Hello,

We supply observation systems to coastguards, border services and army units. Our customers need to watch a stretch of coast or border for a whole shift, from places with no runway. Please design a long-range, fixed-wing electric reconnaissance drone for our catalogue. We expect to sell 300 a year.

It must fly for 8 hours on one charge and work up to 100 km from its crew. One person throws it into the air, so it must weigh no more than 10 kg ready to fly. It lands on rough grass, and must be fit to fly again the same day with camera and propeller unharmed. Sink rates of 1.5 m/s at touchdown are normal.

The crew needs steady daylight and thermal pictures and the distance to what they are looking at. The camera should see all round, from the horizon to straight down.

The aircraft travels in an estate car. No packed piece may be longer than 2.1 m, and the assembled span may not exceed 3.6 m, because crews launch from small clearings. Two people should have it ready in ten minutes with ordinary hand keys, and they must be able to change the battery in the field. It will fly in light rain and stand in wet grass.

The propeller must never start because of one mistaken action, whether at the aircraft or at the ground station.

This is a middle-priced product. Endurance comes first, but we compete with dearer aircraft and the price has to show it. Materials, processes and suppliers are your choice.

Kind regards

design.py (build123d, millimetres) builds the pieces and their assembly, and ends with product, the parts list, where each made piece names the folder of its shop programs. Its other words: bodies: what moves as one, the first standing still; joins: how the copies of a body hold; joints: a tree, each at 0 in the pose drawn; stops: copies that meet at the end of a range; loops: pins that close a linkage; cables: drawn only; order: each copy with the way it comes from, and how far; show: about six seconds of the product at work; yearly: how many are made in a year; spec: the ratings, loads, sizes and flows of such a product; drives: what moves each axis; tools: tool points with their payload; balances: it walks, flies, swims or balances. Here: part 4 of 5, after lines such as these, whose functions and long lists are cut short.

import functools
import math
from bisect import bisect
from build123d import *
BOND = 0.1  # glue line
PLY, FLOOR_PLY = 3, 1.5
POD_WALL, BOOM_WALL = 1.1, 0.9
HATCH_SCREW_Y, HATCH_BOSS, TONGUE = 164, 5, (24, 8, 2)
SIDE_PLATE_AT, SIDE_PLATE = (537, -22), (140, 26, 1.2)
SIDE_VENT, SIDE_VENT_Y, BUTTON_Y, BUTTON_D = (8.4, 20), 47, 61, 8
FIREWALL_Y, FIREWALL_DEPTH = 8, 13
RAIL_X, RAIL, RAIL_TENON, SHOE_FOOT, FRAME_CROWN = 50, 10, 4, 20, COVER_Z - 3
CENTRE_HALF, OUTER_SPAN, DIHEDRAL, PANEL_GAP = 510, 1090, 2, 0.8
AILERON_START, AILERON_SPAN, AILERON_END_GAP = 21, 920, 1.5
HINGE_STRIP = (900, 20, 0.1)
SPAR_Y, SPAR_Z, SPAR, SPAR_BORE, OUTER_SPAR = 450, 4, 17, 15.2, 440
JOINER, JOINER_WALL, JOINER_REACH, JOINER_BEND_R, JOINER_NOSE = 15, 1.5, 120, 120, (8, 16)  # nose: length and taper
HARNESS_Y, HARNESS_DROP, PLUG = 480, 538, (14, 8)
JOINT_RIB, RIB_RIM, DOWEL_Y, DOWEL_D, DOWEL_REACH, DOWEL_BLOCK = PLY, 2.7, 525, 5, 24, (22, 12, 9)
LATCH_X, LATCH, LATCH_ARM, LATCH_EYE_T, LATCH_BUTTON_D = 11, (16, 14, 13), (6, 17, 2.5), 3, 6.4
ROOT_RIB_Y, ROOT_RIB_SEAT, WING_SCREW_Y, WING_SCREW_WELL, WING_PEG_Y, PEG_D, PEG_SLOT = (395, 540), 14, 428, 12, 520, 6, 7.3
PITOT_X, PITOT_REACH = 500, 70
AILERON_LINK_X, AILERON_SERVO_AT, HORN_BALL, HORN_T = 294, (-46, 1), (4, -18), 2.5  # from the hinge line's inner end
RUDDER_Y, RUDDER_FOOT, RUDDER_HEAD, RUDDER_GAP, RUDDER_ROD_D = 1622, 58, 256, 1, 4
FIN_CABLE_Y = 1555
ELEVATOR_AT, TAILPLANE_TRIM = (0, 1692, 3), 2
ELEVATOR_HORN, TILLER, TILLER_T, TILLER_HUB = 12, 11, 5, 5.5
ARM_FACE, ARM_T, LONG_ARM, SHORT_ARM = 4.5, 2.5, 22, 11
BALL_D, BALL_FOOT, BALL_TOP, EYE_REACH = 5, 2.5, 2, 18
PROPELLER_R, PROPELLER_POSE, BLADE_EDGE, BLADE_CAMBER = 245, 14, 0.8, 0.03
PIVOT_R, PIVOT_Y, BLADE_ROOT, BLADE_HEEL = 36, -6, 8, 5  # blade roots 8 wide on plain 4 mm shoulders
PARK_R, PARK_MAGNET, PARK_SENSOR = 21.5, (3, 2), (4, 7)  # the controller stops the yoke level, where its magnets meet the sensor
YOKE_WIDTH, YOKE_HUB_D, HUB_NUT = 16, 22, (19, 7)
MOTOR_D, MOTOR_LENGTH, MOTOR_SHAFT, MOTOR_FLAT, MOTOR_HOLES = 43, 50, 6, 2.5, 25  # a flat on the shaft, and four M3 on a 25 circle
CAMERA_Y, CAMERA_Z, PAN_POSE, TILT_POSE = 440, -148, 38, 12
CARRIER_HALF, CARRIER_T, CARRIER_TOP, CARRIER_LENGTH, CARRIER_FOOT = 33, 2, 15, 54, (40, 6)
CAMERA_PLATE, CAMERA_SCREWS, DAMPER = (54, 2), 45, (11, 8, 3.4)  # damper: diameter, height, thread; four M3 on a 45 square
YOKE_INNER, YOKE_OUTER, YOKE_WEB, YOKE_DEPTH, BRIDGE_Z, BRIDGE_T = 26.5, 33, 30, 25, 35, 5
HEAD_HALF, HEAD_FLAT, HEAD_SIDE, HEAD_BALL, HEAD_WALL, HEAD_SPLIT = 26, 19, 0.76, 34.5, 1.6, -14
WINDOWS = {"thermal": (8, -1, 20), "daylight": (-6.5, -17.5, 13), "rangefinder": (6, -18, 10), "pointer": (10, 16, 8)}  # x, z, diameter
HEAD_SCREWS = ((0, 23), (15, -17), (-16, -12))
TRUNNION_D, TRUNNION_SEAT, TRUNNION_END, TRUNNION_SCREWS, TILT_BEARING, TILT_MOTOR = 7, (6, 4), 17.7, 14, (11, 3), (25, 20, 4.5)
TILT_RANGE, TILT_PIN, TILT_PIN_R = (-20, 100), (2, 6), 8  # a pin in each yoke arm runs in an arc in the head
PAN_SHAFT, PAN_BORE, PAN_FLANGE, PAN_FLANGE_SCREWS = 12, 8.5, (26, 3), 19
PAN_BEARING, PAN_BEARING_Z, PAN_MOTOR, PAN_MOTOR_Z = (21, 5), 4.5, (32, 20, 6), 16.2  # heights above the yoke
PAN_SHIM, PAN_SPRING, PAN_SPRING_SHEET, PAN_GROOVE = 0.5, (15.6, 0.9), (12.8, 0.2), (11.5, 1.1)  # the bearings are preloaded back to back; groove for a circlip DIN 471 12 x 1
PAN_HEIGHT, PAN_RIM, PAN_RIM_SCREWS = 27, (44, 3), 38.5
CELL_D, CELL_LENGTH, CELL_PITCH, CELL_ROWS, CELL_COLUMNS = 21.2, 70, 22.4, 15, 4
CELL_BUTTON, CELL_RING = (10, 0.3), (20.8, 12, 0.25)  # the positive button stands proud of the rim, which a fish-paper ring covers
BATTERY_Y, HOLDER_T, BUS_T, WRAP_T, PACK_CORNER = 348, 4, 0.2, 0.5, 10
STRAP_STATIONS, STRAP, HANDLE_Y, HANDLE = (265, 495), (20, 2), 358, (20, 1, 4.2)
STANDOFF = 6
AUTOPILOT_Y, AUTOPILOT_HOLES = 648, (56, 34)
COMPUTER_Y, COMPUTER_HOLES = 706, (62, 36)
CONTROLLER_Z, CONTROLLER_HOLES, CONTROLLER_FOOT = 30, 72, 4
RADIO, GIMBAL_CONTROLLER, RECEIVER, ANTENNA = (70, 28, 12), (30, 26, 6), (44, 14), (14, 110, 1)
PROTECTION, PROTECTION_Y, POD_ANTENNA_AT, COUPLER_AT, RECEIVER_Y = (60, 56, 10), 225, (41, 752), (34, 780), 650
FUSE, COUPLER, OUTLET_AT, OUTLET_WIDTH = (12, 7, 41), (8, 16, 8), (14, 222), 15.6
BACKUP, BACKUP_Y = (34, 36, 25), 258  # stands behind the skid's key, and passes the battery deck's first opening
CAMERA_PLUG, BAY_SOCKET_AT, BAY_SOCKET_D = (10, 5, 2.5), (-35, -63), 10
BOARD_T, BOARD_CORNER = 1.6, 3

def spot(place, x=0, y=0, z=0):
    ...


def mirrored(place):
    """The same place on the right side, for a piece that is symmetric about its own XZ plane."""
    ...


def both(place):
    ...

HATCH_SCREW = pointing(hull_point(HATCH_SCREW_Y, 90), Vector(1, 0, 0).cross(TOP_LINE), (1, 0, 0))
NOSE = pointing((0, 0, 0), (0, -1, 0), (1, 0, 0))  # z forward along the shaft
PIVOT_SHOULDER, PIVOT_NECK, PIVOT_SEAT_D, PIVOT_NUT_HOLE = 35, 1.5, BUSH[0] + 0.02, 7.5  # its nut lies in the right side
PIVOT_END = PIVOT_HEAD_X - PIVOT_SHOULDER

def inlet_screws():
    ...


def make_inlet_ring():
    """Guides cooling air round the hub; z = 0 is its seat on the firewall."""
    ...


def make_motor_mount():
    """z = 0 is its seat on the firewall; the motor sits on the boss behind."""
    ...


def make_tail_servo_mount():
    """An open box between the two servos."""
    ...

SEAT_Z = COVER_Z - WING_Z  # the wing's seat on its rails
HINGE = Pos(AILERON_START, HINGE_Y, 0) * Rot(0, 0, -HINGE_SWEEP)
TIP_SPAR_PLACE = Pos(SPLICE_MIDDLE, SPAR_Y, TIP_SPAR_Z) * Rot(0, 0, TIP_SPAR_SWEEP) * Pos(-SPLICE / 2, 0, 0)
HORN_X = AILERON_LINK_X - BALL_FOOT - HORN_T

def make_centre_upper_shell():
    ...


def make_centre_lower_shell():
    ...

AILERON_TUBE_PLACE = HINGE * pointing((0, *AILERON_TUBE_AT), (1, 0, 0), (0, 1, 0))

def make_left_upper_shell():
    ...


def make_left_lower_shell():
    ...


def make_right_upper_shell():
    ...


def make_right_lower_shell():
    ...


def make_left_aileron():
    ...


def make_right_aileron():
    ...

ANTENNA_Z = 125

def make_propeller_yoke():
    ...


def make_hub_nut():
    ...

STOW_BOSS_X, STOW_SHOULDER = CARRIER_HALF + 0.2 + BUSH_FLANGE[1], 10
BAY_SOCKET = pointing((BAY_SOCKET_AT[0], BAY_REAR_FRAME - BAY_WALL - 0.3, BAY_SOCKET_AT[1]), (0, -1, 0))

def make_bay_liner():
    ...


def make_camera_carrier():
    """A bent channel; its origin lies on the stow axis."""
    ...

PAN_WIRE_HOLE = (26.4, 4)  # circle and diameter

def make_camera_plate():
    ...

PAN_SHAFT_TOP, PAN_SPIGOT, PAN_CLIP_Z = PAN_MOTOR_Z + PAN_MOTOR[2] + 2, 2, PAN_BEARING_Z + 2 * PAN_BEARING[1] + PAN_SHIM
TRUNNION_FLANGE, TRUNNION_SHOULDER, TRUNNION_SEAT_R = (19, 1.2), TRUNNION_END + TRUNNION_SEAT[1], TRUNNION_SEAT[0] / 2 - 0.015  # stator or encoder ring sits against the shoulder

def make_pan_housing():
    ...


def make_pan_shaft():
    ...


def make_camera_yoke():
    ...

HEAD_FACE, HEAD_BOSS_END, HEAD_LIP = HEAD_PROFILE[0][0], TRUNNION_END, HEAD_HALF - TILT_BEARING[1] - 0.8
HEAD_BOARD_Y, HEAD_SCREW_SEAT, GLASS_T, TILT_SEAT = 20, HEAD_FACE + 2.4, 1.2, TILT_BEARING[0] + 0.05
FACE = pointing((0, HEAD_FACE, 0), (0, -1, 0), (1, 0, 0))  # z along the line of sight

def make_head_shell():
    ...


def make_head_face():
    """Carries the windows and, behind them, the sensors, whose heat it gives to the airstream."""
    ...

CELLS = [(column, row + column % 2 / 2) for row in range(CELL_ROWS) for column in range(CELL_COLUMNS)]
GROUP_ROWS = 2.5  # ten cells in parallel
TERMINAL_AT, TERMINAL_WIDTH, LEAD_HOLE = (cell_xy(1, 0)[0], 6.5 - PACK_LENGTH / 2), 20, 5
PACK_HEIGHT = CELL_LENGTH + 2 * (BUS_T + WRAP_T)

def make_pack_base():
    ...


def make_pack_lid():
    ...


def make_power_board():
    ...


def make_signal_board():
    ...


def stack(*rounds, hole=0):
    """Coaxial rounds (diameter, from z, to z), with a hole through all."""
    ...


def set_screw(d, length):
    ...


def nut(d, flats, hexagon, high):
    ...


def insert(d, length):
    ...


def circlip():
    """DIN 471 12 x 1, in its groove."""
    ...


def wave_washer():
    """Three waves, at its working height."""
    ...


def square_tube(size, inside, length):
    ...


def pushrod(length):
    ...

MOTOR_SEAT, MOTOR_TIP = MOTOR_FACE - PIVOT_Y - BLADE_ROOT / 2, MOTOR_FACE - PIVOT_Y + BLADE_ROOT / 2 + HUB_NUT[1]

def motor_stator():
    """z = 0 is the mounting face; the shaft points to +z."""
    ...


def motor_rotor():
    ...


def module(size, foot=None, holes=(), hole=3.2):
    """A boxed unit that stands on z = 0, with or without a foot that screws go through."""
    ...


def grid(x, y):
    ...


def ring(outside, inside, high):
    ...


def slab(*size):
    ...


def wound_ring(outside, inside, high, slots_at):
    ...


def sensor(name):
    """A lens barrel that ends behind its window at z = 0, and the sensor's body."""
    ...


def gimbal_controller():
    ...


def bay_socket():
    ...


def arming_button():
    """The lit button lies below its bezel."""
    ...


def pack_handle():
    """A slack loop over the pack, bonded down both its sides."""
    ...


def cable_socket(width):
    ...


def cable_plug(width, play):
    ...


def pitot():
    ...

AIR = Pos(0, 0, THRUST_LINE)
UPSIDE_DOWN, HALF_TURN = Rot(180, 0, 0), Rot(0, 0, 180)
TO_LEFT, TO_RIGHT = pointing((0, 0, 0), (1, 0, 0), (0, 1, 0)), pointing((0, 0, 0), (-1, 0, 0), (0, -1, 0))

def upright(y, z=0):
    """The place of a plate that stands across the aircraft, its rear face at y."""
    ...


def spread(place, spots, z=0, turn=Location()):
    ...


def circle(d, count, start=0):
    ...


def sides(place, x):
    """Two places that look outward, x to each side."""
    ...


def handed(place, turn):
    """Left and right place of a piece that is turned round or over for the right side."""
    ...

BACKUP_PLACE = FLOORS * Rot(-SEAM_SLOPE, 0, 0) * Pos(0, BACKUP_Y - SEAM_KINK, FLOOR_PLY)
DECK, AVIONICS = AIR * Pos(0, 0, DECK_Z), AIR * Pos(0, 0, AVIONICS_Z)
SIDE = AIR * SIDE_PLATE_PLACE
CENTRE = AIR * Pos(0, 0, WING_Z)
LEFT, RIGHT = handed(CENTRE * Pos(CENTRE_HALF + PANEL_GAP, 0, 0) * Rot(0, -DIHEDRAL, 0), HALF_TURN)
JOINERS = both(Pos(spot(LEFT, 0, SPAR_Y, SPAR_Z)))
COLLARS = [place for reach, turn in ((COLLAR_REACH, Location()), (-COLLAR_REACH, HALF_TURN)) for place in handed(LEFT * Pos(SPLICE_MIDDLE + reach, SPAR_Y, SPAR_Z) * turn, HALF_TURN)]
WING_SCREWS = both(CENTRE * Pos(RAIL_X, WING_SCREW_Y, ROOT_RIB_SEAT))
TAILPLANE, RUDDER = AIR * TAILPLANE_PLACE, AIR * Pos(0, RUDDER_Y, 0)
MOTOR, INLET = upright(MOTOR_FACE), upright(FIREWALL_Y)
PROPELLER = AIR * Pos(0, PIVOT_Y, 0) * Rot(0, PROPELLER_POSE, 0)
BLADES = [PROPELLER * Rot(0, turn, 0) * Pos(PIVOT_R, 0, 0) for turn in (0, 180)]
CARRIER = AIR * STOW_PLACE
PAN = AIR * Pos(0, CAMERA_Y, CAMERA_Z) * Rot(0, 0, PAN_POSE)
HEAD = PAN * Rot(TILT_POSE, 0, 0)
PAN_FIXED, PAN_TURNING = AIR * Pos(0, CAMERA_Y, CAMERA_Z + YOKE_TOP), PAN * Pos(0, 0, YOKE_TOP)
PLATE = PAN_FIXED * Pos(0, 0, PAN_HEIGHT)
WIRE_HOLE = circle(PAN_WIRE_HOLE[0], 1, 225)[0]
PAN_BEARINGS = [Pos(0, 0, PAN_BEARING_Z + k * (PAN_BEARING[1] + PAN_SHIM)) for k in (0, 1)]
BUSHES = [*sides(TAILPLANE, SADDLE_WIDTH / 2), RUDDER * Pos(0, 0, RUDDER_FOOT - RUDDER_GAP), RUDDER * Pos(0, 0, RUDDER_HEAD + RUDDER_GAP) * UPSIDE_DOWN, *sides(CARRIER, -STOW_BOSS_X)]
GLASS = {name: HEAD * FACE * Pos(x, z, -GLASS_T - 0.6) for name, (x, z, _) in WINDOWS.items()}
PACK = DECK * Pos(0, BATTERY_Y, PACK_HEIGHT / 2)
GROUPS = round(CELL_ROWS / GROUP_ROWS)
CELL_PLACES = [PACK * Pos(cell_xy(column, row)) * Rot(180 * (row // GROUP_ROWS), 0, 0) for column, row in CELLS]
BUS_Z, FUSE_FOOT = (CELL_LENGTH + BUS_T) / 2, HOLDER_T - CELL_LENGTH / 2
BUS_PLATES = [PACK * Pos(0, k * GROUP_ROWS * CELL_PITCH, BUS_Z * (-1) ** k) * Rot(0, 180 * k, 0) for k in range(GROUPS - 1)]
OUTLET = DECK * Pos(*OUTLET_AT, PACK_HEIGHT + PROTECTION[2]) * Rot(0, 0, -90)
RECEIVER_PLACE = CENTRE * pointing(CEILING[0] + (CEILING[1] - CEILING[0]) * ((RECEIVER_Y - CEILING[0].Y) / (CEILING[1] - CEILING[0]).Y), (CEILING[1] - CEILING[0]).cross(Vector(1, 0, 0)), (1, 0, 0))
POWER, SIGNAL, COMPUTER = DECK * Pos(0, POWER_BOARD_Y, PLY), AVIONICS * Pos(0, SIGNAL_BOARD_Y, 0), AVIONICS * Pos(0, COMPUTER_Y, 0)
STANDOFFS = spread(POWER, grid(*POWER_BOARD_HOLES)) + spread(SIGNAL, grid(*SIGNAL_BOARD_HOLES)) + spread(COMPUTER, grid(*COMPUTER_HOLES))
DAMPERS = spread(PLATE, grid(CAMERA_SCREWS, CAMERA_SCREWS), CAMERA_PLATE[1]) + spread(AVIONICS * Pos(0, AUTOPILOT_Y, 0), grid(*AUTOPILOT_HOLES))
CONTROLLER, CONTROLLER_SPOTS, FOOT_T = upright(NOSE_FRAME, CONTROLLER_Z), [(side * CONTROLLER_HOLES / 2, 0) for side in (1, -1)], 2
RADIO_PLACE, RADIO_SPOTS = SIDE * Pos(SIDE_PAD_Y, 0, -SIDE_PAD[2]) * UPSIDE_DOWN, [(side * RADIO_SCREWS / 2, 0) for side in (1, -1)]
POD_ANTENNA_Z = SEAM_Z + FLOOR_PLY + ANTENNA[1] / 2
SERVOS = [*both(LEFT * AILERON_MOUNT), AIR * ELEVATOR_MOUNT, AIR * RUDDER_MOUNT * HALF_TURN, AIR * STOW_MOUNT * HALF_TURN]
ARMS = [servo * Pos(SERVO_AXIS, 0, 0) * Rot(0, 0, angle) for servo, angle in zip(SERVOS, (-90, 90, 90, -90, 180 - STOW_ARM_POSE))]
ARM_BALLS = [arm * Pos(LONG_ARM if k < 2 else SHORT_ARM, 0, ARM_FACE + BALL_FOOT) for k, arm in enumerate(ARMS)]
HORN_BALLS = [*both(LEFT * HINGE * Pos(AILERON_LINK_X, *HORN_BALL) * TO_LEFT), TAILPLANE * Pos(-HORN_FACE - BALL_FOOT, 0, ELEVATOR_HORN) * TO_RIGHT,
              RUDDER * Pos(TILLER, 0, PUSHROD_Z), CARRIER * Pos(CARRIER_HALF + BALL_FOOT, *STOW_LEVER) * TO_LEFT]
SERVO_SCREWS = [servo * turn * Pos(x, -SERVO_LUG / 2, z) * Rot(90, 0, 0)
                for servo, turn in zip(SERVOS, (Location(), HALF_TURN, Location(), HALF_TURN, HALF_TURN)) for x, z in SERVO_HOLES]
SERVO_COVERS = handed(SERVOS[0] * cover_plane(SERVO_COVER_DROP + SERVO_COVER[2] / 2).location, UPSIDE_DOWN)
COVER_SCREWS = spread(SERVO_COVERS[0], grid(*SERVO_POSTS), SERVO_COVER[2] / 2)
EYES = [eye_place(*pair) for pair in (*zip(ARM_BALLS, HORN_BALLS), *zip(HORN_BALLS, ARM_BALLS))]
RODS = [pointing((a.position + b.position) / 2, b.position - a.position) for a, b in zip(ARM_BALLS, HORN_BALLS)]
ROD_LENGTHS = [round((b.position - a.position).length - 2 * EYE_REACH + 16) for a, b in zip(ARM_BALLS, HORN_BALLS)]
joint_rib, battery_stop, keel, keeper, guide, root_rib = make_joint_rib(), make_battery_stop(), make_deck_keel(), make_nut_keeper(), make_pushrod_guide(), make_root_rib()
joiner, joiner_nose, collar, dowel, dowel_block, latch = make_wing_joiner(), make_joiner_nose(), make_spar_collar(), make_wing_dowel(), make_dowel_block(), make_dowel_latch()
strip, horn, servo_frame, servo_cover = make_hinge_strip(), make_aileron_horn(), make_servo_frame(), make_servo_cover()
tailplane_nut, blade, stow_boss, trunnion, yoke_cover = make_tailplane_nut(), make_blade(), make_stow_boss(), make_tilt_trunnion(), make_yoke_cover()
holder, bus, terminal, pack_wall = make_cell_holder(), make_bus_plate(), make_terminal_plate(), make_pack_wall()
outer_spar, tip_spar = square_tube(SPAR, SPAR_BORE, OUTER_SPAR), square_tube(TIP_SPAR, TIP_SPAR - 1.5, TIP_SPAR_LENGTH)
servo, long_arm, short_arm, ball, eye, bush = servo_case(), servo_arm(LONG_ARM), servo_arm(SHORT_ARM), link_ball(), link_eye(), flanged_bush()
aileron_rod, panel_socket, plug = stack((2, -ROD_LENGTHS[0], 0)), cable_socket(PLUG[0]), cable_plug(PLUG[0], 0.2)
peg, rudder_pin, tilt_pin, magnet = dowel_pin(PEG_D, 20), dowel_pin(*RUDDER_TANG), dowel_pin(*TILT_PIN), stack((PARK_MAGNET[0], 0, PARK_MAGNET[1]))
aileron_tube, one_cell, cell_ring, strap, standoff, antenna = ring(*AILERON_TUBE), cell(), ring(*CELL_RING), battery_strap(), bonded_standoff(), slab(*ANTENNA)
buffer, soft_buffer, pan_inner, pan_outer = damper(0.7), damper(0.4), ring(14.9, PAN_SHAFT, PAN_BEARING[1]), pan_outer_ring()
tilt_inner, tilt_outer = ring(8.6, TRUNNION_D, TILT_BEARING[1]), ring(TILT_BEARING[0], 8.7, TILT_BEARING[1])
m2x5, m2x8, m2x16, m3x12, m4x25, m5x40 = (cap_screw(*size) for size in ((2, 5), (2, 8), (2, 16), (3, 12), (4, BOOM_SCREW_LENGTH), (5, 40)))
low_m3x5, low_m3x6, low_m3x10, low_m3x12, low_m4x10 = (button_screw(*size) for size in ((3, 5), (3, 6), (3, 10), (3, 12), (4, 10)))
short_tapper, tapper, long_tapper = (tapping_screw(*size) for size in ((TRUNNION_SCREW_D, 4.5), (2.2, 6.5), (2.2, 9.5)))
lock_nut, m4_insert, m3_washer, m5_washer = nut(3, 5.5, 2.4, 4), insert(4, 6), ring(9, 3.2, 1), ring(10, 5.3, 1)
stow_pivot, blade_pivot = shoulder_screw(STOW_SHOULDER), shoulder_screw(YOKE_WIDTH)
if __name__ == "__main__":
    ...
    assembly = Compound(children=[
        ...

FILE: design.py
        AIR * Pos(ELEVATOR_AT) * Pos(PIVOT_END - PIVOT_NECK, 0, 0) * Rot(0, -90, 0) * lock_nut,  # Pivot nut-1
        *[place * bush for place in BUSHES],  # Bush
        AIR * HATCH_SCREW * Pos(0, 0, -HATCH_BOSS) * insert(3, 4),  # Insert-1
        AIR * make_tail_servo_mount(),  # Tail servo mount-1

        CENTRE * make_centre_lower_shell(),  # Centre lower shell-1
        CENTRE * make_centre_upper_shell(),  # Centre upper shell-1
        CENTRE * Pos(-CENTRE_HALF, SPAR_Y, SPAR_Z) * square_tube(SPAR, SPAR_BORE, 2 * CENTRE_HALF),  # Centre spar-1
        *[place * root_rib for place in handed(CENTRE * Pos(RAIL_X, 0, 0), HALF_TURN)],  # Root rib
        *[place * peg for place in both(CENTRE * Pos(RAIL_X, WING_PEG_Y, SEAT_Z - 8))],  # Wing peg
        *[place * m5_washer for place in WING_SCREWS],  # Wing washer
        *[place * Pos(0, 0, 1) * m5x40 for place in WING_SCREWS],  # Wing screw
        *[place * joint_rib for place in (*handed(CENTRE * Pos(CENTRE_HALF - JOINT_RIB / 2, 0, 0), HALF_TURN), *handed(LEFT * Pos(JOINT_RIB / 2, 0, 0), HALF_TURN))],  # Joint rib
        *[place * latch for place in handed(CENTRE * Pos(CENTRE_HALF - LATCH_X, DOWEL_Y, 0), HALF_TURN)],  # Dowel latch
        *[place * panel_socket for place in both(CENTRE * Pos(CENTRE_HALF, HARNESS_Y, 0))],  # Wing socket
        LEFT * make_left_lower_shell(),  # Left lower shell-1
        LEFT * make_left_upper_shell(),  # Left upper shell-1
        RIGHT * make_right_lower_shell(),  # Right lower shell-1
        RIGHT * make_right_upper_shell(),  # Right upper shell-1
        *[place * outer_spar for place in both(LEFT * Pos(0, SPAR_Y, SPAR_Z))],  # Outer spar
        *[place * tip_spar for place in both(LEFT * TIP_SPAR_PLACE)],  # Tip spar
        *[place * collar for place in COLLARS],  # Spar collar
        *[place * joiner for place in JOINERS],  # Wing joiner
        *[place * Pos(-JOINER_REACH, 0, 0) * TO_RIGHT * joiner_nose for place in JOINERS],  # Joiner nose
        *[place * dowel_block for place in both(LEFT * Pos(0, DOWEL_Y, 0))],  # Dowel block
        *[place * dowel for place in sides(CENTRE * Pos(0, DOWEL_Y, 0), -CENTRE_HALF)[::-1]],  # Wing dowel
        *[place * plug for place in both(LEFT * Pos(0, HARNESS_Y, 0))],  # Wing plug
        LEFT * Pos(PITOT_X, 0, 0) * pitot(),  # Airspeed sensor-1
        LEFT * make_left_aileron(),  # Left aileron-1
        RIGHT * make_right_aileron(),  # Right aileron-1
        *[place * strip for place in both(LEFT * HINGE * Pos(AILERON_SPAN / 2, 0, 0))],  # Hinge strip
        *[place * aileron_tube for place in both(LEFT * AILERON_TUBE_PLACE)],  # Aileron tube
        *[place * horn for place in handed(LEFT * HINGE * Pos(HORN_X + HORN_T / 2, 0, 0) * TO_LEFT, UPSIDE_DOWN)],  # Aileron horn
        *[place * servo_frame for place in handed(SERVOS[0], HALF_TURN)],  # Servo frame
        *[place * servo_cover for place in SERVO_COVERS],  # Servo cover
        *[place * tapper for place in (*COVER_SCREWS, *map(mirrored, COVER_SCREWS))],  # Cover screw

        *[place * servo for place in SERVOS[:2]],  # Wing servo
        *[place * long_arm for place in ARMS[:2]],  # Wing servo arm
        *[place * servo for place in SERVOS[2:]],  # Servo
        *[place * short_arm for place in ARMS[2:]],  # Servo arm
        *[place * tapper for place in SERVO_SCREWS],  # Servo screw
        *[place * ball for place in ARM_BALLS + HORN_BALLS],  # Link ball
        *[place * Pos(0, 0, BALL_TOP) * m2x8 for place in ARM_BALLS + HORN_BALLS],  # Ball screw
        *[place * eye for place in EYES],  # Link eye
        *[place * Pos(0, 0, ROD_LENGTHS[0] / 2) * aileron_rod for place in RODS[:2]],  # Aileron rod
        RODS[2] * pushrod(ROD_LENGTHS[2]),  # Elevator pushrod-1
        RODS[3] * pushrod(ROD_LENGTHS[3]),  # Rudder pushrod-1
        RODS[4] * Pos(0, 0, ROD_LENGTHS[4] / 2) * stack((2, -ROD_LENGTHS[4], 0)),  # Stow rod-1

        upright(FIREWALL_Y + PLY) * make_motor_mount(),  # Motor mount-1
        INLET * make_inlet_ring(),  # Inlet ring-1
        INLET * Pos(PARK_R, 0, 0) * stack((PARK_SENSOR[0], 0, PARK_SENSOR[1])),  # Park sensor-1
        *[place * m3x12 for place in spread(INLET, inlet_screws(), 5)],  # Inlet screw
        MOTOR * motor_stator(),  # Motor stator-1
        MOTOR * Rot(0, 0, -PROPELLER_POSE) * motor_rotor(),  # Motor rotor-1
        *[place * low_m3x10 for place in spread(upright(FIREWALL_Y + PLY), circle(MOTOR_HOLES, 4, 45))],  # Motor screw
        PROPELLER * NOSE * make_propeller_yoke(),  # Propeller yoke-1
        PROPELLER * NOSE * Pos(0, 0, BLADE_ROOT / 2) * make_hub_nut(),  # Hub nut-1
        PROPELLER * Pos(0, 0, MOTOR_FLAT + 6) * set_screw(3, 6),  # Hub screw-1
        *[PROPELLER * NOSE * Pos(x, 0, BOND - BLADE_ROOT / 2) * magnet for x in (PARK_R, -PARK_R)],  # Park magnet
        *[place * blade for place in BLADES],  # Blade
        *[place * Pos(0, 0, -YOKE_WIDTH / 2) * blade_pivot for place in BLADES],  # Blade pivot
        *[place * Pos(0, 0, -YOKE_WIDTH / 2) * UPSIDE_DOWN * m3_washer for place in BLADES],  # Blade washer
        *[place * Pos(0, 0, -YOKE_WIDTH / 2 - 1) * UPSIDE_DOWN * lock_nut for place in BLADES],  # Blade nut

        AIR * make_bay_liner(),  # Bay liner-1
        AIR * BAY_SOCKET * bay_socket(),  # Bay socket-1
        AIR * BAY_SOCKET * stack((7.03, -4.5, 1.5), (9, 1.5, 12)),  # Bay plug-1
        *[place * stow_boss for place in sides(CARRIER, 0)],  # Stow boss
        CARRIER * make_camera_carrier(),  # Camera carrier-1
        *[place * stow_pivot for place in sides(CARRIER, CARRIER_HALF)],  # Stow pivot
        *[place * UPSIDE_DOWN * lock_nut for place in sides(CARRIER, CARRIER_HALF - CARRIER_T)],  # Stow nut
        CARRIER * Pos(0, 0, CARRIER_TOP) * gimbal_controller(),  # Gimbal controller-1
        CARRIER * Pos(0, 0, CARRIER_TOP + (CAMERA_PLUG[2] - CARRIER_T) / 2) * slab(CAMERA_PLUG[0] + 0.03, CAMERA_PLUG[1] + 0.03, CAMERA_PLUG[2] + CARRIER_T),  # Camera plug-1
        *[place * buffer for place in DAMPERS[:4]],  # Damper
        *[place * soft_buffer for place in DAMPERS[4:]],  # Autopilot damper
        *[place * Pos(0, 0, DAMPER[1] + FOOT_T) * low_m3x5 for place in DAMPERS],  # Upper damper screw
        *[place * Pos(0, 0, -CAMERA_PLATE[1]) * UPSIDE_DOWN * low_m3x5 for place in DAMPERS[:4]],  # Camera screw
        *[place * Pos(0, 0, -PLY) * UPSIDE_DOWN * low_m3x6 for place in DAMPERS[4:]],  # Deck screw
        PLATE * make_camera_plate(),  # Camera plate-1
        PLATE * Pos(WIRE_HOLE) * stack((5.4, -0.8, 0), (PAN_WIRE_HOLE[1], 0, CAMERA_PLATE[1]), (5.4, CAMERA_PLATE[1], CAMERA_PLATE[1] + 0.8), hole=3),  # Grommet-1
        PAN_FIXED * make_pan_housing(),  # Pan housing-1
        *[place * m2x5 for place in spread(PLATE, circle(PAN_RIM_SCREWS, 4), CAMERA_PLATE[1])],  # Housing screw
        PAN_TURNING * make_pan_shaft(),  # Pan shaft-1
        *[PAN_FIXED * place * pan_outer for place in PAN_BEARINGS],  # Pan bearing outer ring
        *[PAN_TURNING * place * pan_inner for place in PAN_BEARINGS],  # Pan bearing inner ring
        PAN_FIXED * Pos(0, 0, PAN_BEARING_Z + PAN_BEARING[1]) * ring(PAN_BEARING[0] - 0.02, 15, PAN_SHIM),  # Pan shim-1
        PAN_TURNING * Pos(0, 0, PAN_BEARING_Z - PAN_SPRING[1]) * wave_washer(),  # Pan spring-1
        PAN_TURNING * Pos(0, 0, PAN_CLIP_Z) * circlip(),  # Pan circlip-1
        PAN_FIXED * Pos(0, 0, PAN_MOTOR_Z) * wound_ring(*PAN_MOTOR, PAN_MOTOR[1] + 2),  # Pan stator-1
        PAN_TURNING * Pos(0, 0, PAN_MOTOR_Z) * ring(PAN_MOTOR[1] - 0.6, PAN_SHAFT + 0.02, PAN_MOTOR[2]),  # Pan rotor-1
        PAN_TURNING * Pos(0, 0, PAN_MOTOR_Z + PAN_MOTOR[2]) * ring(18, PAN_SHAFT + 0.02, 2),  # Pan encoder ring-1
        PLATE * UPSIDE_DOWN * ring(21, 9, 2.4),  # Pan encoder reader-1
        PLATE * stack((8, -10, 2), (12, 2, 3.5)),  # Slip ring stator-1
        PAN_TURNING * Pos(0, 0, PAN_HEIGHT) * stack((PAN_BORE - 0.1, -PAN_HEIGHT - PAN_SPIGOT, -10.1), hole=6.4),  # Slip ring rotor-1
        PAN * make_camera_yoke(),  # Camera yoke-1
        *[place * m2x5 for place in spread(PAN, circle(PAN_FLANGE_SCREWS, 3, 90), BRIDGE_Z + 2.2, UPSIDE_DOWN)],  # Yoke screw
        *[place * trunnion for place in sides(PAN, 0)],  # Tilt trunnion
        *[place * tilt_pin for place in sides(PAN * Pos(0, 0, TILT_PIN_R), YOKE_WEB - TILT_PIN[1])],  # Tilt pin
        *[side * Pos(x, 0, 0) * short_tapper for side in sides(PAN, YOKE_WEB + TRUNNION_FLANGE[1]) for x in (-TRUNNION_SCREWS / 2, TRUNNION_SCREWS / 2)],  # Trunnion screw
        *[place * yoke_cover for place in sides(PAN, YOKE_OUTER + 0.45)],  # Yoke cover
        HEAD * make_head_shell(),  # Head shell-1
        HEAD * make_head_face(),  # Head face-1
        *[place * long_tapper for place in spread(HEAD * FACE, HEAD_SCREWS, HEAD_FACE - HEAD_SCREW_SEAT)],  # Face screw
        *[place * tilt_outer for place in sides(HEAD, HEAD_HALF - TILT_BEARING[1])],  # Tilt bearing outer ring
        *[place * tilt_inner for place in sides(PAN, HEAD_HALF - TILT_BEARING[1])],  # Tilt bearing inner ring
        sides(HEAD, HEAD_LIP - TILT_MOTOR[2])[1] * ring(*TILT_MOTOR),  # Tilt rotor-1
        sides(PAN, TRUNNION_END)[1] * wound_ring(TILT_MOTOR[1] - 0.6, *TRUNNION_SEAT, 17),  # Tilt stator-1
        sides(HEAD, HEAD_LIP - 1.6)[0] * ring(TILT_MOTOR[0], 10, 1.6),  # Tilt encoder reader-1
        sides(PAN, TRUNNION_SHOULDER)[0] * stack((15, -3.6, -1.6), (8, -1.6, 0), hole=TRUNNION_SEAT[0]),  # Tilt encoder ring-1
        HEAD * Pos(0, HEAD_BOARD_Y, 0) * NOSE * module((25, 25, 4)),  # Head board-1
        GLASS["thermal"] * stack((WINDOWS["thermal"][2], 0, GLASS_T)),  # Thermal window-1
        GLASS["daylight"] * stack((WINDOWS["daylight"][2], 0, GLASS_T)),  # Daylight window-1
        GLASS["rangefinder"] * stack((WINDOWS["rangefinder"][2], 0, GLASS_T)),  # Rangefinder window-1
        GLASS["pointer"] * stack((WINDOWS["pointer"][2], 0, GLASS_T)),  # Pointer window-1
        GLASS["thermal"] * Pos(0, 0, -0.2) * sensor("thermal"),  # Thermal camera-1
        GLASS["daylight"] * Pos(0, 0, -0.2) * sensor("daylight"),  # Daylight camera-1
        GLASS["rangefinder"] * Pos(0, 0, -0.2) * sensor("rangefinder"),  # Rangefinder-1
        GLASS["pointer"] * Pos(0, 0, -0.2) * sensor("pointer"),  # Pointer-1

        *[place * one_cell for place in CELL_PLACES],  # Cell
        *[place * Pos(0, 0, CELL_LENGTH / 2 - CELL_BUTTON[1]) * cell_ring for place in CELL_PLACES],  # Cell ring
        *[PACK * Pos(0, 0, z) * holder for z in (-CELL_LENGTH / 2, CELL_LENGTH / 2 - HOLDER_T)],  # Cell holder
        *[place * bus for place in BUS_PLATES],  # Bus plate
        *[PACK * Pos(0, 0, -BUS_Z) * turn * terminal for turn in (Location(), HALF_TURN)],  # Terminal plate
        PACK * Pos(0, 0, -PACK_HEIGHT / 2) * make_pack_base(),  # Pack base-1
        PACK * Pos(0, 0, PACK_HEIGHT / 2 - WRAP_T) * make_pack_lid(),  # Pack lid-1
        *[PACK * turn * pack_wall for turn in (Location(), HALF_TURN)],  # Pack wall
        DECK * Pos(0, HANDLE_Y, 0) * pack_handle(),  # Pack handle-1
        DECK * Pos(0, PROTECTION_Y, PACK_HEIGHT) * module(PROTECTION),  # Protection board-1
        PACK * HALF_TURN * Pos(*TERMINAL_AT, FUSE_FOOT) * module(FUSE),  # Pack fuse-1
        OUTLET * cable_socket(OUTLET_WIDTH),  # Pack outlet-1
        OUTLET * cable_plug(OUTLET_WIDTH, -0.015),  # Battery plug-1
        BACKUP_PLACE * module(BACKUP),  # Backup battery-1
        *[DECK * Pos(0, y, 0) * strap for y in STRAP_STATIONS],  # Battery strap
        *[place * standoff for place in STANDOFFS],  # Standoff
        *[place * Pos(0, 0, STANDOFF + BOARD_T) * low_m3x6 for place in STANDOFFS],  # Board screw
        POWER * Pos(0, 0, STANDOFF) * make_power_board(),  # Power board-1
        SIGNAL * Pos(0, 0, STANDOFF) * make_signal_board(),  # Signal board-1
        COMPUTER * Pos(0, 0, STANDOFF) * module((50, 40, 16), (70, 44, BOARD_T), grid(*COMPUTER_HOLES)),  # Video computer-1
        AVIONICS * Pos(0, AUTOPILOT_Y, DAMPER[1]) * module((44, 40, 18), (64, 42, FOOT_T), grid(*AUTOPILOT_HOLES)),  # Autopilot-1
        CONTROLLER * module((60, 26, 14), (80, 14, CONTROLLER_FOOT), CONTROLLER_SPOTS, 3),  # Motor controller-1
        *[place * low_m3x6 for place in spread(CONTROLLER, CONTROLLER_SPOTS, -PLY, UPSIDE_DOWN)],  # Controller screw
        RADIO_PLACE * module(RADIO, holes=RADIO_SPOTS, hole=2.3),  # Radio-1
        *[place * m2x16 for place in spread(RADIO_PLACE, RADIO_SPOTS, RADIO[2])],  # Radio screw
        AIR * Pos(0, FIN_CABLE_Y, ANTENNA_Z) * TO_LEFT * antenna,  # Antenna-1
        AIR * Pos(*POD_ANTENNA_AT, POD_ANTENNA_Z) * TO_LEFT * antenna,  # Antenna-2
        AVIONICS * Pos(COUPLER_AT) * module(COUPLER),  # Antenna coupler-1
        RECEIVER_PLACE * stack((RECEIVER[0], 0, RECEIVER[1])),  # Satellite receiver-1
        SIDE * Pos(BUTTON_Y, 0, SIDE_PLATE[2]) * arming_button(),  # Arming button-1
        SIDE * Pos(BUTTON_Y, 0, -POD_WALL - 2 * BOND) * UPSIDE_DOWN * nut(BUTTON_D, 13, 4, 4),  # Button nut-1
    ])


# ---------------------------------------------------------------- product

def copies(name, *numbers):
    return [f"{name}-{k}" for k in numbers]


def first(name, count):
    return copies(name, *range(1, count + 1))


def one(*names):
    return [f"{name}-1" for name in names]


def at(place, x=0, y=0, z=0):
    return [round(v, 3) for v in spot(place, x, y, z)]


def way(place, x=0, y=0, z=1):
    return [round(v, 6) for v in spot(place, x, y, z) - place.position]


def made(material, finish, *names):
    return {name: {"folder": name.lower().replace(" ", "_"), "material": material, "finish": finish} for name in names}


def standard(size, *names):
    return {name: {"bought": size} for name in names}


def unit(sold_as, material, finish, grams, *threads):
    return {"bought": sold_as, "material": material, "finish": finish, "grams": grams, **({"threads": list(threads)} if threads else {})}


def thread(male, d, start, end):
    return {"male": male, "d": d, "pitch": {2: 0.4, 2.5: 0.45, 3: 0.5, 4: 0.7, 5: 0.8, 6: 1, 8: 0.75}[d], "from": list(start), "to": list(end)}


def carbon(sold_as, grams, *threads):
    return unit(sold_as, "carbon fibre", "black plastic", grams, *threads)


def shouldered(length, grams):
    return unit(f"shoulder screw 4 x {length}, M3, 12.9", "alloy steel 12.9", "blackened steel", grams, thread(True, 3, (0, 0, -PIVOT_NECK), (0, 0, -7)))


def dampers(rate, grams):
    ends_ = (thread(False, 3, (0, 0, z), (0, 0, z + way_ * DAMPER[2])) for z, way_ in ((0, 1), (DAMPER[1], -1)))
    return unit(f"hollow silicone ball damper 11 x 8, {rate} N/mm, M3 both ends", "silicone", "black rubber", grams, *ends_)


def glass_tape(length):
    return {**unit(f"glass-fibre tape 20 x 0.2, {length} long", "fabric", "white fabric", round(length / 150, 1)), "flexible": True}


def ends(length, deep):
    return [thread(True, 2, (0, 0, side * length / 2), (0, 0, side * (length / 2 - deep))) for side in (1, -1)]


GREY, PALE, BLACK, ANODISED, COATED_GLASS = "#a9aeb3", "#e2e2e0 plastic", "black plastic", "black anodised", "#45484d plastic"
WING_SERVO, TAIL_SERVO = (f"sealed wing servo 30 x 10 x 35, 7.4 V, 0.8 N m, 1.2 N m at stall, 180 degrees, with {arm} mm arm" for arm in (LONG_ARM, SHORT_ARM))
OUTRUNNER = "brushless outrunner motor 43 x 50, 380 rpm/V, 22 V 800 W, 6 mm shaft"
PAN_DRIVE, TILT_DRIVE = "frameless gimbal motor 32 x 6, 12 V, 0.05 N m", "frameless gimbal motor 25 x 4.5, 12 V, 0.03 N m"
PAN_ENCODER, TILT_ENCODER = "magnetic ring encoder, 12 mm bore, 3.3 V", "magnetic ring encoder, 6 mm bore, 3.3 V"
SLIP_RING, BALL_LINK, SMALL_BEARING = "capsule slip ring 8 mm, 12 ways, 1 A", "ball link M2, 5 mm ball", "shielded ball bearing MR117ZZ, 7 x 11 x 3"

PIECES = {
    **made("PC", f"{GREY} paint", "Left pod half", "Right pod half", "Left boom half", "Right boom half", "Hatch"),
    **made("PC", f"{GREY} plastic", "Servo cover"), **made("PC", BLACK, "Yoke cover", "Spray baffle"), **made("PC V0", BLACK, "Pack base", "Pack lid", "Pack wall"),
    **made("foam", f"{GREY} plastic", "Centre lower shell", "Centre upper shell", "Left lower shell", "Left upper shell", "Right lower shell", "Right upper shell",
           "Left aileron", "Right aileron", "Fin", "Fin side", "Rudder", "Tailplane"),
    **made("foam", PALE, "Front skid", "Bay pad", "Rear skid"), **made("PA12", PALE, "Tail skid"),
    **made("plywood", "birch", "Rear floor", "Front floor", "Nose frame", "Battery frame", "Bay front frame", "Bay rear frame", "Tail frame", "Battery deck", "Avionics deck",
           "Deck keel", "Nut keeper", "Nose tray", "Battery stop", "Pushrod guide", "Joint rib"),
    **made("PA12", BLACK, "Firewall", "Inlet ring", "Hatch boss", "Hatch bow", "Hatch catch", "Tail servo mount", "Dowel latch", "Servo frame",
           "Stow boss", "Camera yoke", "Head shell", "Left rail shoe", "Right rail shoe", "Battery shelf", "Boom collar", "Joiner nose", "Spar collar", "Dowel block"),
    **made("ABS", BLACK, "Bay liner", "Cell holder"),
    **made("PA12", "#6d7175 plastic", "Boom socket", "Boom root", "Tail fitting", "Tailplane saddle"),
    **made("aluminium 6061-T6", "aluminium", "Left wing rail", "Right wing rail", "Wing joiner", "Tailplane nut", "Tilt trunnion"),
    **made("aluminium 6061-T6", ANODISED, "Motor mount", "Hub nut", "Pan housing", "Pan shaft", "Head face"),
    **made("aluminium 6061-T6", "#55585c paint", "Side plate"),
    **made("aluminium 7075-T6", ANODISED, "Propeller yoke", "Rudder post"), **made("stainless steel 303", "stainless steel", "Wing dowel"),
    **made("aluminium 5052-H32", ANODISED, "Camera carrier", "Camera plate", "Aileron horn", "Tiller"),
    **made("PA6-GF30", "#3a3a3c plastic", "Blade", "Root rib"), **made("PET", f"{GREY} plastic", "Hinge strip"),
    **made("nickel silver", "nickel", "Bus plate", "Terminal plate"), **made("FR4", "green", "Power board", "Signal board"),
    **standard("ISO4762 M2x5", "Housing screw", "Yoke screw"), **standard("ISO4762 M2x8", "Ball screw"), **standard("ISO4762 M2x16", "Radio screw"),
    **standard("ISO4762 M3x12", "Inlet screw"), **standard("ISO4762 M4x25", "Boom screw"), **standard("ISO4762 M5x40", "Wing screw"), **standard("ISO7089 M5", "Wing washer"),
    **standard("ISO7380 M3x5", "Upper damper screw", "Camera screw"), **standard("ISO7380 M3x6", "Deck screw", "Board screw", "Controller screw"),
    **standard("ISO7380 M3x10", "Hatch screw", "Motor screw"), **standard("ISO7380 M3x12", "Tray screw"), **standard("ISO7380 M4x10", "Tailplane screw"),
    **standard("TAPPING 1.6x4.5", "Trunnion screw"), **standard("TAPPING 2.2x6.5", "Servo screw", "Cover screw"), **standard("TAPPING 2.2x9.5", "Face screw"),
    **standard("ISO4026 M2.5x4", "Tiller screw"), **standard("ISO4026 M3x6", "Hub screw"), **standard("MAGNET 3x2", "Park magnet"),
    **standard("ISO2338 6x20", "Wing peg"), **standard("ISO2338 2x30", "Rudder pin"), **standard("ISO2338 2x6", "Tilt pin"),
    **standard("ISO10511 M3", "Blade nut", "Tray nut", "Stow nut", "Pivot nut"), **standard("ISO4035 M8x0.75", "Button nut"),
    **standard("INSERT M2x3", "Horn insert"), **standard("INSERT M3x4", "Insert"), **standard("INSERT M4x6", "Boom insert"),
    **standard(f"ROD M2x{ROD_LENGTHS[0]}", "Aileron rod"), **standard(f"ROD M2x{ROD_LENGTHS[4]}", "Stow rod"),
    **standard("BEARING 6801", "Pan bearing outer ring", "Pan bearing inner ring"),
    "Tilt bearing outer ring": unit(SMALL_BEARING, "bearing steel", "steel", 0.4), "Tilt bearing inner ring": unit(SMALL_BEARING, "bearing steel", "steel", 0.3),
    "Bush": unit("flanged plain bush 4 x 5.5 x 4, flange 9.5, plastic", "filled pa6 with solid lubricant", "dark grey plastic", 0.12),

    "Stow pivot": shouldered(STOW_SHOULDER, 2.1), "Blade pivot": shouldered(YOKE_WIDTH, 2.7), "Tailplane pivot": shouldered(PIVOT_SHOULDER, 4.6),
    "Blade washer": unit("thick washer DIN 7349 M3, 3.2 x 9 x 1", "steel", "blackened steel", 0.4),
    "Pan shim": unit("shim ring 15 x 21 x 0.5, steel, DIN 988", "steel strip, cold rolled", "steel", 0.67),
    "Pan spring": {**unit("wave spring washer for bearing 625, 15.6 x 12.8 x 0.2, 20 N", "spring steel", "bright steel", 0.1), "flexible": True},
    "Pan circlip": unit("shaft circlip DIN 471 12 x 1, groove 11.5 x 1.1", "spring steel", "blackened spring steel", 0.5),
    "Nose tape": glass_tape(130), "Spine tape": glass_tape(136), "Keel tape": glass_tape(82), "Boom spine tape": glass_tape(410), "Boom keel tape": glass_tape(410),
    "Cover seal": unit("self-adhesive EPDM edge seal, angle 3 x 2, 1.5 m", "rubber", "dark grey rubber", 6), "Hatch seal": unit("self-adhesive EPDM sealing strip 3 x 2, 180 long", "rubber", "dark grey rubber", 1.4),
    "Side vent": unit("self-adhesive protective vent 8 x 20, water-tight membrane on a polyester carrier", "PET", BLACK, 0.1),
    "Boom tube": carbon("roll-wrapped carbon fibre tube 30 x 28", 99), "Centre spar": carbon("roll-wrapped carbon fibre square tube 17 x 15.2, 1020 long", 92),
    "Outer spar": carbon("roll-wrapped carbon fibre square tube 17 x 15.2, 440 long", 40), "Tip spar": carbon("carbon fibre square tube 8 x 6.5", 21),
    "Front fin pin": unit("glass fibre tube 6 x 4, 164 long", "glass fibre", PALE, 5), "Rear fin pin": unit("glass fibre tube 6 x 4, 264 long", "glass fibre", PALE, 8),
    "Guide rod": carbon("carbon fibre rod 2, 386 long", 1.9), "Tailplane spar": carbon("carbon fibre rod 4, 400 long", 7.8),
    "Aileron tube": carbon("roll-wrapped carbon fibre tube 5 x 4, 760 long", 8.3),
    "Elevator pushrod": carbon("carbon tube pushrod 5 x 4 with M2 ends, long", 11, *ends(ROD_LENGTHS[2], 12)),
    "Rudder pushrod": carbon("carbon tube pushrod 5 x 4 with M2 ends, short", 10, *ends(ROD_LENGTHS[3], 12)),
    "Link ball": unit(BALL_LINK, "brass", "blackened steel", 0.4), "Link eye": unit(BALL_LINK, "PA6", BLACK, 0.3, thread(False, 2, (EYE_REACH, 0, 0), (EYE_REACH - 10, 0, 0))),
    "Wing servo": unit(WING_SERVO, "aluminium", ANODISED, 27), "Servo": unit(TAIL_SERVO, "aluminium", ANODISED, 27),
    "Wing servo arm": unit(WING_SERVO, "aluminium", ANODISED, 2, thread(False, 2, (LONG_ARM, 0, ARM_FACE), (LONG_ARM, 0, ARM_FACE - ARM_T))),
    "Servo arm": unit(TAIL_SERVO, "aluminium", ANODISED, 1.5, thread(False, 2, (SHORT_ARM, 0, ARM_FACE), (SHORT_ARM, 0, ARM_FACE - ARM_T))),
    "Motor stator": unit(OUTRUNNER, "steel", "blackened steel", 135, *(thread(False, 3, (x, y, 0), (x, y, -6)) for x, y in circle(MOTOR_HOLES, 4, 45))),
    "Motor rotor": unit(OUTRUNNER, "steel", "blackened steel", 85, thread(True, 6, (0, 0, MOTOR_TIP), (0, 0, MOTOR_SEAT + BLADE_ROOT - 1))),
    "Pan stator": unit(PAN_DRIVE, "steel", "copper", 15), "Pan rotor": unit(PAN_DRIVE, "steel", "steel", 7),
    "Tilt stator": unit(TILT_DRIVE, "steel", "copper", 6), "Tilt rotor": unit(TILT_DRIVE, "steel", "steel", 6),
    "Pan encoder ring": unit(PAN_ENCODER, "ferrite", BLACK, 1.5), "Pan encoder reader": unit(PAN_ENCODER, "FR4", "green plastic", 1.2),
    "Tilt encoder ring": unit(TILT_ENCODER, "ferrite", BLACK, 1), "Tilt encoder reader": unit(TILT_ENCODER, "FR4", "green plastic", 1.2),
    "Slip ring stator": unit(SLIP_RING, "PBT", BLACK, 2), "Slip ring rotor": unit(SLIP_RING, "PBT", BLACK, 0.5),
    "Thermal window": unit("germanium window 20 x 1.2", "glass", COATED_GLASS, 2), "Daylight window": unit("sapphire window 13 x 1.2", "glass", COATED_GLASS, 0.6),
    "Rangefinder window": unit("glass window 10 x 1.2", "glass", COATED_GLASS, 0.3), "Pointer window": unit("glass window 8 x 1.2", "glass", COATED_GLASS, 0.2),
    "Thermal camera": unit("thermal camera module 640 x 512, 5 V 1 W", "aluminium", BLACK, 22), "Daylight camera": unit("daylight camera module 4K with compressed output, 5 V 1.5 W", "aluminium", BLACK, 12),
    "Rangefinder": unit("laser rangefinder module, 5 V 0.8 W", "aluminium", BLACK, 9), "Pointer": unit("infrared pointer module, 5 V 0.2 W", "brass", BLACK, 4),
    "Head board": unit("camera interface and inertial sensor module, two-wire Ethernet, 5 V 0.5 W", "FR4", "green plastic", 4),
    "Gimbal controller": unit("two-axis brushless gimbal controller module, 12 V 4 A, with 5 V output", "FR4", BLACK, 8),
    "Camera plug": unit("keyed 20-pin plug, 1.5 A", "PA6", BLACK, 0.3),
    "Bay socket": unit("sealed 8-pin panel socket 10 mm, 5 A", "PA6", BLACK, 2), "Bay plug": unit("sealed 8-pin plug 9 mm, 5 A", "PA6", BLACK, 2),
    "Damper": dampers(1.4, 0.8), "Autopilot damper": dampers(0.4, 0.6),
    "Grommet": {**unit("rubber grommet for a 4 mm hole, 3 mm bore, 2 mm panel", "rubber", "black rubber", 0.1), "flexible": True},
    "Standoff": unit("bond-on standoff M3 x 6", "aluminium", "aluminium", 0.5, thread(False, 3, (0, 0, STANDOFF), (0, 0, 1))),
    "Cell": unit("lithium-ion cell 21700, 3.6 V 5.5 Ah", "nickel-plated steel", "#3f7fbf plastic", 68),
    "Cell ring": unit("self-adhesive fish-paper ring for 21700 cells", "card", "green paper", 0.06),
    "Pack handle": {**unit("polyester webbing 20 x 1, 215 long", "fabric", "black fabric", 3), "flexible": True},
    "Protection board": unit("potted battery protection module 6S 60 A, with balancer and thermistor", "FR4", "green plastic", 32),
    "Pack fuse": unit("MIDI fuse 60 A 32 V, sleeved in line", "PA6", "yellow plastic", 7),
    "Pack outlet": unit("XT60 socket, 60 A", "PA6", "yellow plastic", 3.5), "Battery plug": unit("XT60 plug, 60 A", "PA6", "yellow plastic", 3.5),
    "Backup battery": unit("sealed backup battery module 7.4 V 0.7 Ah, 8 A, with charger, changeover and switch", "ABS", BLACK, 55),
    "Battery strap": {**unit("hook-and-loop strap 20 x 400", "fabric", "black fabric", 6), "flexible": True},
    "Motor controller": unit("brushless motor controller 6S 60 A, with brake, propeller parking input and adjustable current limit", "aluminium", ANODISED, 52,
                             *(thread(False, 3, (x, y, 0), (x, y, CONTROLLER_FOOT)) for x, y in CONTROLLER_SPOTS)),
    "Park sensor": unit("Hall switch in a 4 mm sleeve, 5 V 0.02 W", "PA6", BLACK, 0.3),
    "Autopilot": unit("autopilot module with two inertial units and barometer, 5 V 2.5 W", "ABS", BLACK, 45),
    "Video computer": unit("video encoder computer module, 12 V 5 W", "aluminium", ANODISED, 48),
    "Radio": unit("data radio module, two antenna ports, 12 V 6 W", "aluminium", "aluminium", 45),
    "Antenna": unit("printed dipole antenna 110 x 14", "FR4", BLACK, 3), "Antenna coupler": unit("coaxial coupler with foot, SMA both ends", "brass", "gold", 3),
    "Satellite receiver": unit("satellite receiver and compass module, 5 V 0.5 W", "ABS", BLACK, 26),
    "Airspeed sensor": unit("pitot probe with airspeed sensor, 5 V 0.1 W", "aluminium", "aluminium", 7),
    "Arming button": unit("recessed push switch 8 mm with 5 V lamp, sealed, 24 V 1 A", "aluminium", ANODISED, 4, thread(True, 8, (0, 0, 0), (0, 0, -10))),
    "Wing socket": unit("keyed 6-pin socket, 5 A", "PA6", BLACK, 1.5), "Wing plug": unit("keyed 6-pin plug, 5 A", "PA6", BLACK, 1.5),
}
PIECES["Hinge strip"]["flexible"] = True
for name, threads in {
    **{f"{side} wing rail": [thread(False, 5, (0, WING_SCREW_Y, 0), (0, WING_SCREW_Y, -RAIL))] for side in ("Left", "Right")},
    "Propeller yoke": [thread(False, 3, (0, YOKE_HUB_D / 2, 0), (0, MOTOR_SHAFT / 2, 0))],
    "Tiller": [thread(False, 2, (TILLER, 0, TILLER_T / 2), (TILLER, 0, -TILLER_T / 2)), thread(False, 2.5, (-TILLER_HUB, 0, 0), (-RUDDER_ROD_D / 2, 0, 0))],
}.items():
    PIECES[name]["threads"] = threads

LINKS = ["left aileron", "right aileron", "elevator", "rudder", "stow"]
CASES, OUTPUTS = first("Wing servo", 2) + first("Servo", 3), first("Wing servo arm", 2) + first("Servo arm", 3)
ROD_COPIES = first("Aileron rod", 2) + one("Elevator pushrod", "Rudder pushrod", "Stow rod")
SURFACES = ["left aileron", "right aileron", "tailplane", "rudder", "carrier"]


def ball_on(k):
    return [f"Link ball-{k}", f"Ball screw-{k}"]


BODIES = {
    "airframe": one("Rear floor"),
    "propeller": one("Motor rotor", "Propeller yoke", "Hub nut", "Hub screw") + first("Blade pivot", 2) + first("Blade washer", 2) + first("Blade nut", 2) + first("Park magnet", 2),
    "first blade": ["Blade-1"], "second blade": ["Blade-2"],
    "left aileron": one("Left aileron", "Aileron tube", "Aileron horn") + ball_on(6), "right aileron": ["Right aileron-1", "Aileron tube-2", "Aileron horn-2"] + ball_on(7),
    "tailplane": one("Tailplane", "Tailplane spar", "Tailplane saddle", "Horn insert") + first("Tailplane nut", 2) + first("Tailplane screw", 2) + first("Bush", 2) + ball_on(8),
    "rudder": one("Rudder", "Rudder post", "Tiller", "Tiller screw") + first("Rudder pin", 3) + ball_on(9),
    "carrier": one("Camera carrier", "Gimbal controller", "Camera plug", "Camera plate", "Grommet", "Pan housing", "Pan shim", "Pan stator", "Pan encoder reader", "Slip ring stator") + ball_on(10)
    + first("Stow pivot", 2) + first("Stow nut", 2) + first("Damper", 4) + first("Upper damper screw", 4) + first("Camera screw", 4) + first("Housing screw", 4) + first("Pan bearing outer ring", 2),
    "yoke": one("Camera yoke", "Pan shaft", "Pan spring", "Pan circlip", "Pan rotor", "Pan encoder ring", "Slip ring rotor", "Tilt stator", "Tilt encoder ring") + first("Pan bearing inner ring", 2)
    + first("Yoke screw", 3) + first("Tilt trunnion", 2) + first("Tilt pin", 2) + first("Trunnion screw", 4) + first("Yoke cover", 2) + first("Tilt bearing inner ring", 2),
    "head": one("Head shell", "Head face", "Head board", "Tilt rotor", "Tilt encoder reader", "Thermal window", "Daylight window", "Rangefinder window", "Pointer window",
                "Thermal camera", "Daylight camera", "Rangefinder", "Pointer") + first("Face screw", 3) + first("Tilt bearing outer ring", 2),
    **{f"{link} arm": [OUTPUTS[k]] + ball_on(k + 1) for k, link in enumerate(LINKS)},
    **{f"{link} link": [ROD_COPIES[k]] + copies("Link eye", k + 1, k + 6) for k, link in enumerate(LINKS)},
}


def joined(how, base, others):
    return [[other, base, how] for other in others]


def plate_over(row, top):
    """The plate that a cell of this row is welded to, above or below."""
    group = int(row // GROUP_ROWS)
    plate = group - group % 2 + 1 if top else group + group % 2
    return f"Bus plate-{plate}" if 0 < plate < GROUPS else f"Terminal plate-{1 + plate // GROUPS}"


FRAMES = one("Nose frame", "Battery frame", "Bay front frame", "Bay rear frame", "Tail frame")
RAILS, POD_TAPES, BOOM_TAPES = one("Left wing rail", "Right wing rail"), one("Nose tape", "Spine tape", "Keel tape"), one("Boom spine tape", "Boom keel tape")
# Screws in metal threads get medium threadlocker, except the wing, hatch, boom and tailplane screws, which are tightened before each flight, and those in lock nuts; it is not listed
JOINS = [
    *joined("glue", "Rear floor-1", FRAMES[1:] + one("Bay liner", "Bay pad", "Rear skid") + ["Antenna-2"]), *joined("glue", "Front floor-1", one("Nose frame", "Front skid", "Backup battery")),
    *(join for half in one("Left pod half", "Right pod half") for join in joined("glue", half, FRAMES + POD_TAPES + one("Firewall", "Boom socket", "Front floor", "Rear floor", "Battery deck", "Battery shelf", "Cover seal"))),
    *([f"{side} rail shoe-1", other, "glue"] for side in ("Left", "Right") for other in one(f"{side} wing rail", f"{side} pod half")),
    *(join for keel_ in first("Deck keel", 2) for join in joined("glue", keel_, FRAMES[3:] + one("Avionics deck", "Rear floor"))),
    ["Battery shelf-1", "Nose frame-1", "glue"], ["Boom collar-1", "Tail frame-1", "glue"], ["Park sensor-1", "Inlet ring-1", "glue"], *joined("glue", "Propeller yoke-1", first("Park magnet", 2)),
    ["Left pod half-1", "Right pod half-1", "glue"], ["Left boom half-1", "Right boom half-1", "glue"],
    *joined("glue", "Battery deck-1", FRAMES[:4] + first("Battery stop", 2) + first("Nut keeper", 2)), *joined("glue", "Nose tray-1", first("Standoff", 4) + one("Spray baffle")),
    *joined("glue", "Avionics deck-1", FRAMES[3:] + copies("Nut keeper", 3, 4) + copies("Standoff", *range(5, 13)) + ["Antenna-2", "Antenna coupler-1"]),
    *([nut_, keeper_, "glue"] for nut_, keeper_ in zip(first("Tray nut", 4), first("Nut keeper", 4))),
    *joined("glue", "Bay front frame-1", RAILS + one("Bay liner")), *joined("glue", "Bay rear frame-1", RAILS + one("Bay liner")),
    ["Satellite receiver-1", "Centre lower shell-1", "glue"], ["Hatch catch-1", "Nose frame-1", "glue"], *joined("glue", "Hatch-1", one("Hatch boss", "Hatch bow", "Hatch seal")),
    *joined("glue", "Left pod half-1", one("Side plate", "Side vent")), ["Insert-1", "Hatch catch-1", "press"], *joined("press", "Boom socket-1", first("Boom insert", 2)),
    *joined("glue", "Boom tube-1", one("Boom root", "Tail fitting") + first("Pushrod guide", 2)), *joined("glue", "Guide rod-1", first("Pushrod guide", 2) + one("Tail fitting")),
    *(join for half in one("Left boom half", "Right boom half") for join in joined("glue", half, BOOM_TAPES + one("Boom root", "Tail fitting", "Tail skid"))),
    *(join for part in one("Tail fitting", "Fin", "Fin side") for join in joined("glue", part, one("Front fin pin", "Rear fin pin"))),
    *joined("glue", "Fin-1", one("Fin side", "Antenna") + copies("Bush", 3, 4)), *joined("glue", "Rudder post-1", first("Rudder pin", 3)),
    ["Rudder-1", "Rudder post-1", "overmould"], ["Tailplane-1", "Tailplane spar-1", "overmould"], *joined("glue", "Tailplane-1", first("Tailplane nut", 2)),
    *joined("glue", "Tailplane saddle-1", first("Bush", 2)), ["Horn insert-1", "Tailplane saddle-1", "press"],
    *joined("glue", "Bay liner-1", first("Stow boss", 2) + one("Bay socket")), ["Bush-5", "Stow boss-2", "glue"], ["Bush-6", "Stow boss-1", "glue"],
    *joined("glue", "Centre spar-1", one("Centre lower shell", "Centre upper shell") + first("Root rib", 2) + first("Joint rib", 2)),
    *joined("glue", "Centre lower shell-1", one("Centre upper shell") + first("Root rib", 2) + first("Joint rib", 2) + first("Dowel latch", 2) + first("Wing socket", 2)),
    ["Airspeed sensor-1", "Left lower shell-1", "glue"],
    *(join for k, side in ((1, "Left"), (2, "Right")) for join in (
        [f"Wing peg-{k}", f"Root rib-{k}", "glue"], *joined("glue", f"Wing joiner-{k}", [f"Outer spar-{k}", f"Joiner nose-{k}"]),
        [f"Dowel latch-{k}", f"Joint rib-{k}", "glue"], [f"Wing dowel-{k}", f"Dowel latch-{k}", "snap"], *joined("glue", f"Dowel block-{k}", [f"Wing dowel-{k}", f"Joint rib-{k + 2}"]),
        *(join for spar in (f"Outer spar-{k}", f"Tip spar-{k}") for join in joined("glue", spar, copies("Spar collar", k, k + 2))), [f"Joint rib-{k + 2}", f"Outer spar-{k}", "glue"],
        *joined("glue", f"{side} lower shell-1", [f"{side} upper shell-1", f"Joint rib-{k + 2}", *(f"{n}-{k}" for n in ("Outer spar", "Tip spar", "Dowel block", "Wing plug", "Hinge strip"))]),
        *joined("glue", f"{side} upper shell-1", [f"{n}-{k}" for n in ("Outer spar", "Tip spar", "Servo frame")]),
        *([f"{side} aileron-1", f"{n}-{k}", "overmould"] for n in ("Hinge strip", "Aileron tube")),
        *([f"Aileron horn-{k}", other, "glue"] for other in (f"{side} aileron-1", f"Aileron tube-{k}")))),
    *([rod_, eye_, "glue"] for k, rod_ in enumerate(ROD_COPIES) for eye_ in copies("Link eye", k + 1, k + 6)),  # locked once the link's length is set
    ["Gimbal controller-1", "Camera carrier-1", "glue"], ["Grommet-1", "Camera plate-1", "snap"], *joined("glue", "Camera plate-1", one("Pan encoder reader", "Slip ring stator")),
    *joined("glue", "Pan housing-1", first("Pan bearing outer ring", 2) + one("Pan stator")),
    *joined("glue", "Pan shaft-1", ["Pan bearing inner ring-2"] + one("Pan rotor", "Pan encoder ring", "Slip ring rotor")), ["Pan circlip-1", "Pan shaft-1", "snap"],
    *joined("glue", "Camera yoke-1", first("Yoke cover", 2) + first("Tilt pin", 2)), *joined("glue", "Tilt trunnion-1", one("Tilt bearing inner ring", "Tilt encoder ring")),
    *joined("glue", "Tilt trunnion-2", ["Tilt bearing inner ring-2", "Tilt stator-1"]),
    *joined("glue", "Head shell-1", first("Tilt bearing outer ring", 2) + one("Tilt rotor", "Tilt encoder reader", "Head board")),
    *joined("glue", "Head face-1", BODIES["head"][5:13]),
    ["Head face-1", "Head shell-1", "glue"],  # a bead of silicone seals the face, and the screws hold it
    *([f"Cell-{k + 1}", plate_over(row, top), "weld"] for k, (_, row) in enumerate(CELLS) for top in (True, False)),
    *joined("glue", "Pack base-1", copies("Bus plate", 2, 4) + first("Terminal plate", 2)), *joined("glue", "Pack lid-1", copies("Bus plate", 1, 3, 5) + one("Protection board")),
    *(join for holder_ in first("Cell holder", 2) for join in joined("glue", holder_, first("Cell", len(CELLS)) + first("Pack wall", 2))),
    *([ring_, cell_, "glue"] for ring_, cell_ in zip(first("Cell ring", len(CELLS)), first("Cell", len(CELLS)))),
    ["Pack fuse-1", "Cell holder-1", "glue"], ["Pack handle-1", "Pack wall-2", "glue"], ["Pack outlet-1", "Protection board-1", "glue"],
    ["Battery plug-1", "Pack outlet-1", "press"], ["Bay plug-1", "Bay socket-1", "press"], ["Camera plug-1", "Gimbal controller-1", "press"],  # the plugs hold by their sprung contacts
    *joined("tie", "Battery deck-1", first("Battery strap", 2)), *joined("tie", "Pack lid-1", first("Battery strap", 2)),  # closed by hook and loop
]


def hinge(name, on, moves, place, limits=None, **more):
    return {"name": name, "type": "hinge", "on": on, "moves": moves, "at": at(place), "axis": way(place), **({"range": limits} if limits else {}), **more}


AILERON_HINGE = LEFT * HINGE * Pos(AILERON_LINK_X, 0, -HINGE_STRIP[2] / 2)
CONING, FOLD = -3, 55  # a blade swings from its stop in the yoke until it lies at the pod
JOINTS = [
    hinge("propeller", "airframe", "propeller", PROPELLER * NOSE),
    hinge("first fold", "propeller", "first blade", BLADES[0], [CONING, FOLD], holds_by="load"),
    hinge("second fold", "propeller", "second blade", BLADES[1], [CONING, FOLD], holds_by="load"),
    hinge("left aileron", "airframe", "left aileron", AILERON_HINGE * TO_LEFT, [-15, 20], flexes="Hinge strip-1"),
    hinge("right aileron", "airframe", "right aileron", mirrored(AILERON_HINGE * TO_RIGHT), [-15, 20], flexes="Hinge strip-2"),
    hinge("elevator", "airframe", "tailplane", TAILPLANE * TO_LEFT, [-25, 25]),
    hinge("rudder", "airframe", "rudder", RUDDER * Pos(0, 0, RUDDER_FOOT), [-25, 25]),
    hinge("stow", "airframe", "carrier", CARRIER * TO_LEFT, [0, 90]),
    hinge("pan", "carrier", "yoke", PAN_TURNING * PAN_BEARINGS[1]),
    hinge("tilt", "yoke", "head", HEAD * TO_LEFT, [angle - TILT_POSE for angle in TILT_RANGE]),
    *(hinge(f"{link} servo", "airframe", f"{link} arm", ARMS[k]) for k, link in enumerate(LINKS)),
    *({**hinge(f"{link} ball", f"{link} arm", f"{link} link", ARM_BALLS[k]), **({"type": "ball"} if link == "elevator" else {})} for k, link in enumerate(LINKS)),
]
LOOPS = [{"between": [f"{link} link", SURFACES[k]], "at": at(HORN_BALLS[k]), "axis": way(HORN_BALLS[k]), **({"type": "ball"} if link == "elevator" else {})} for k, link in enumerate(LINKS)]


def drive(joint, by, rated, peak, speed):
    return {"joint": joint, "by": by, "rated": rated, "peak": peak, "speed": speed}
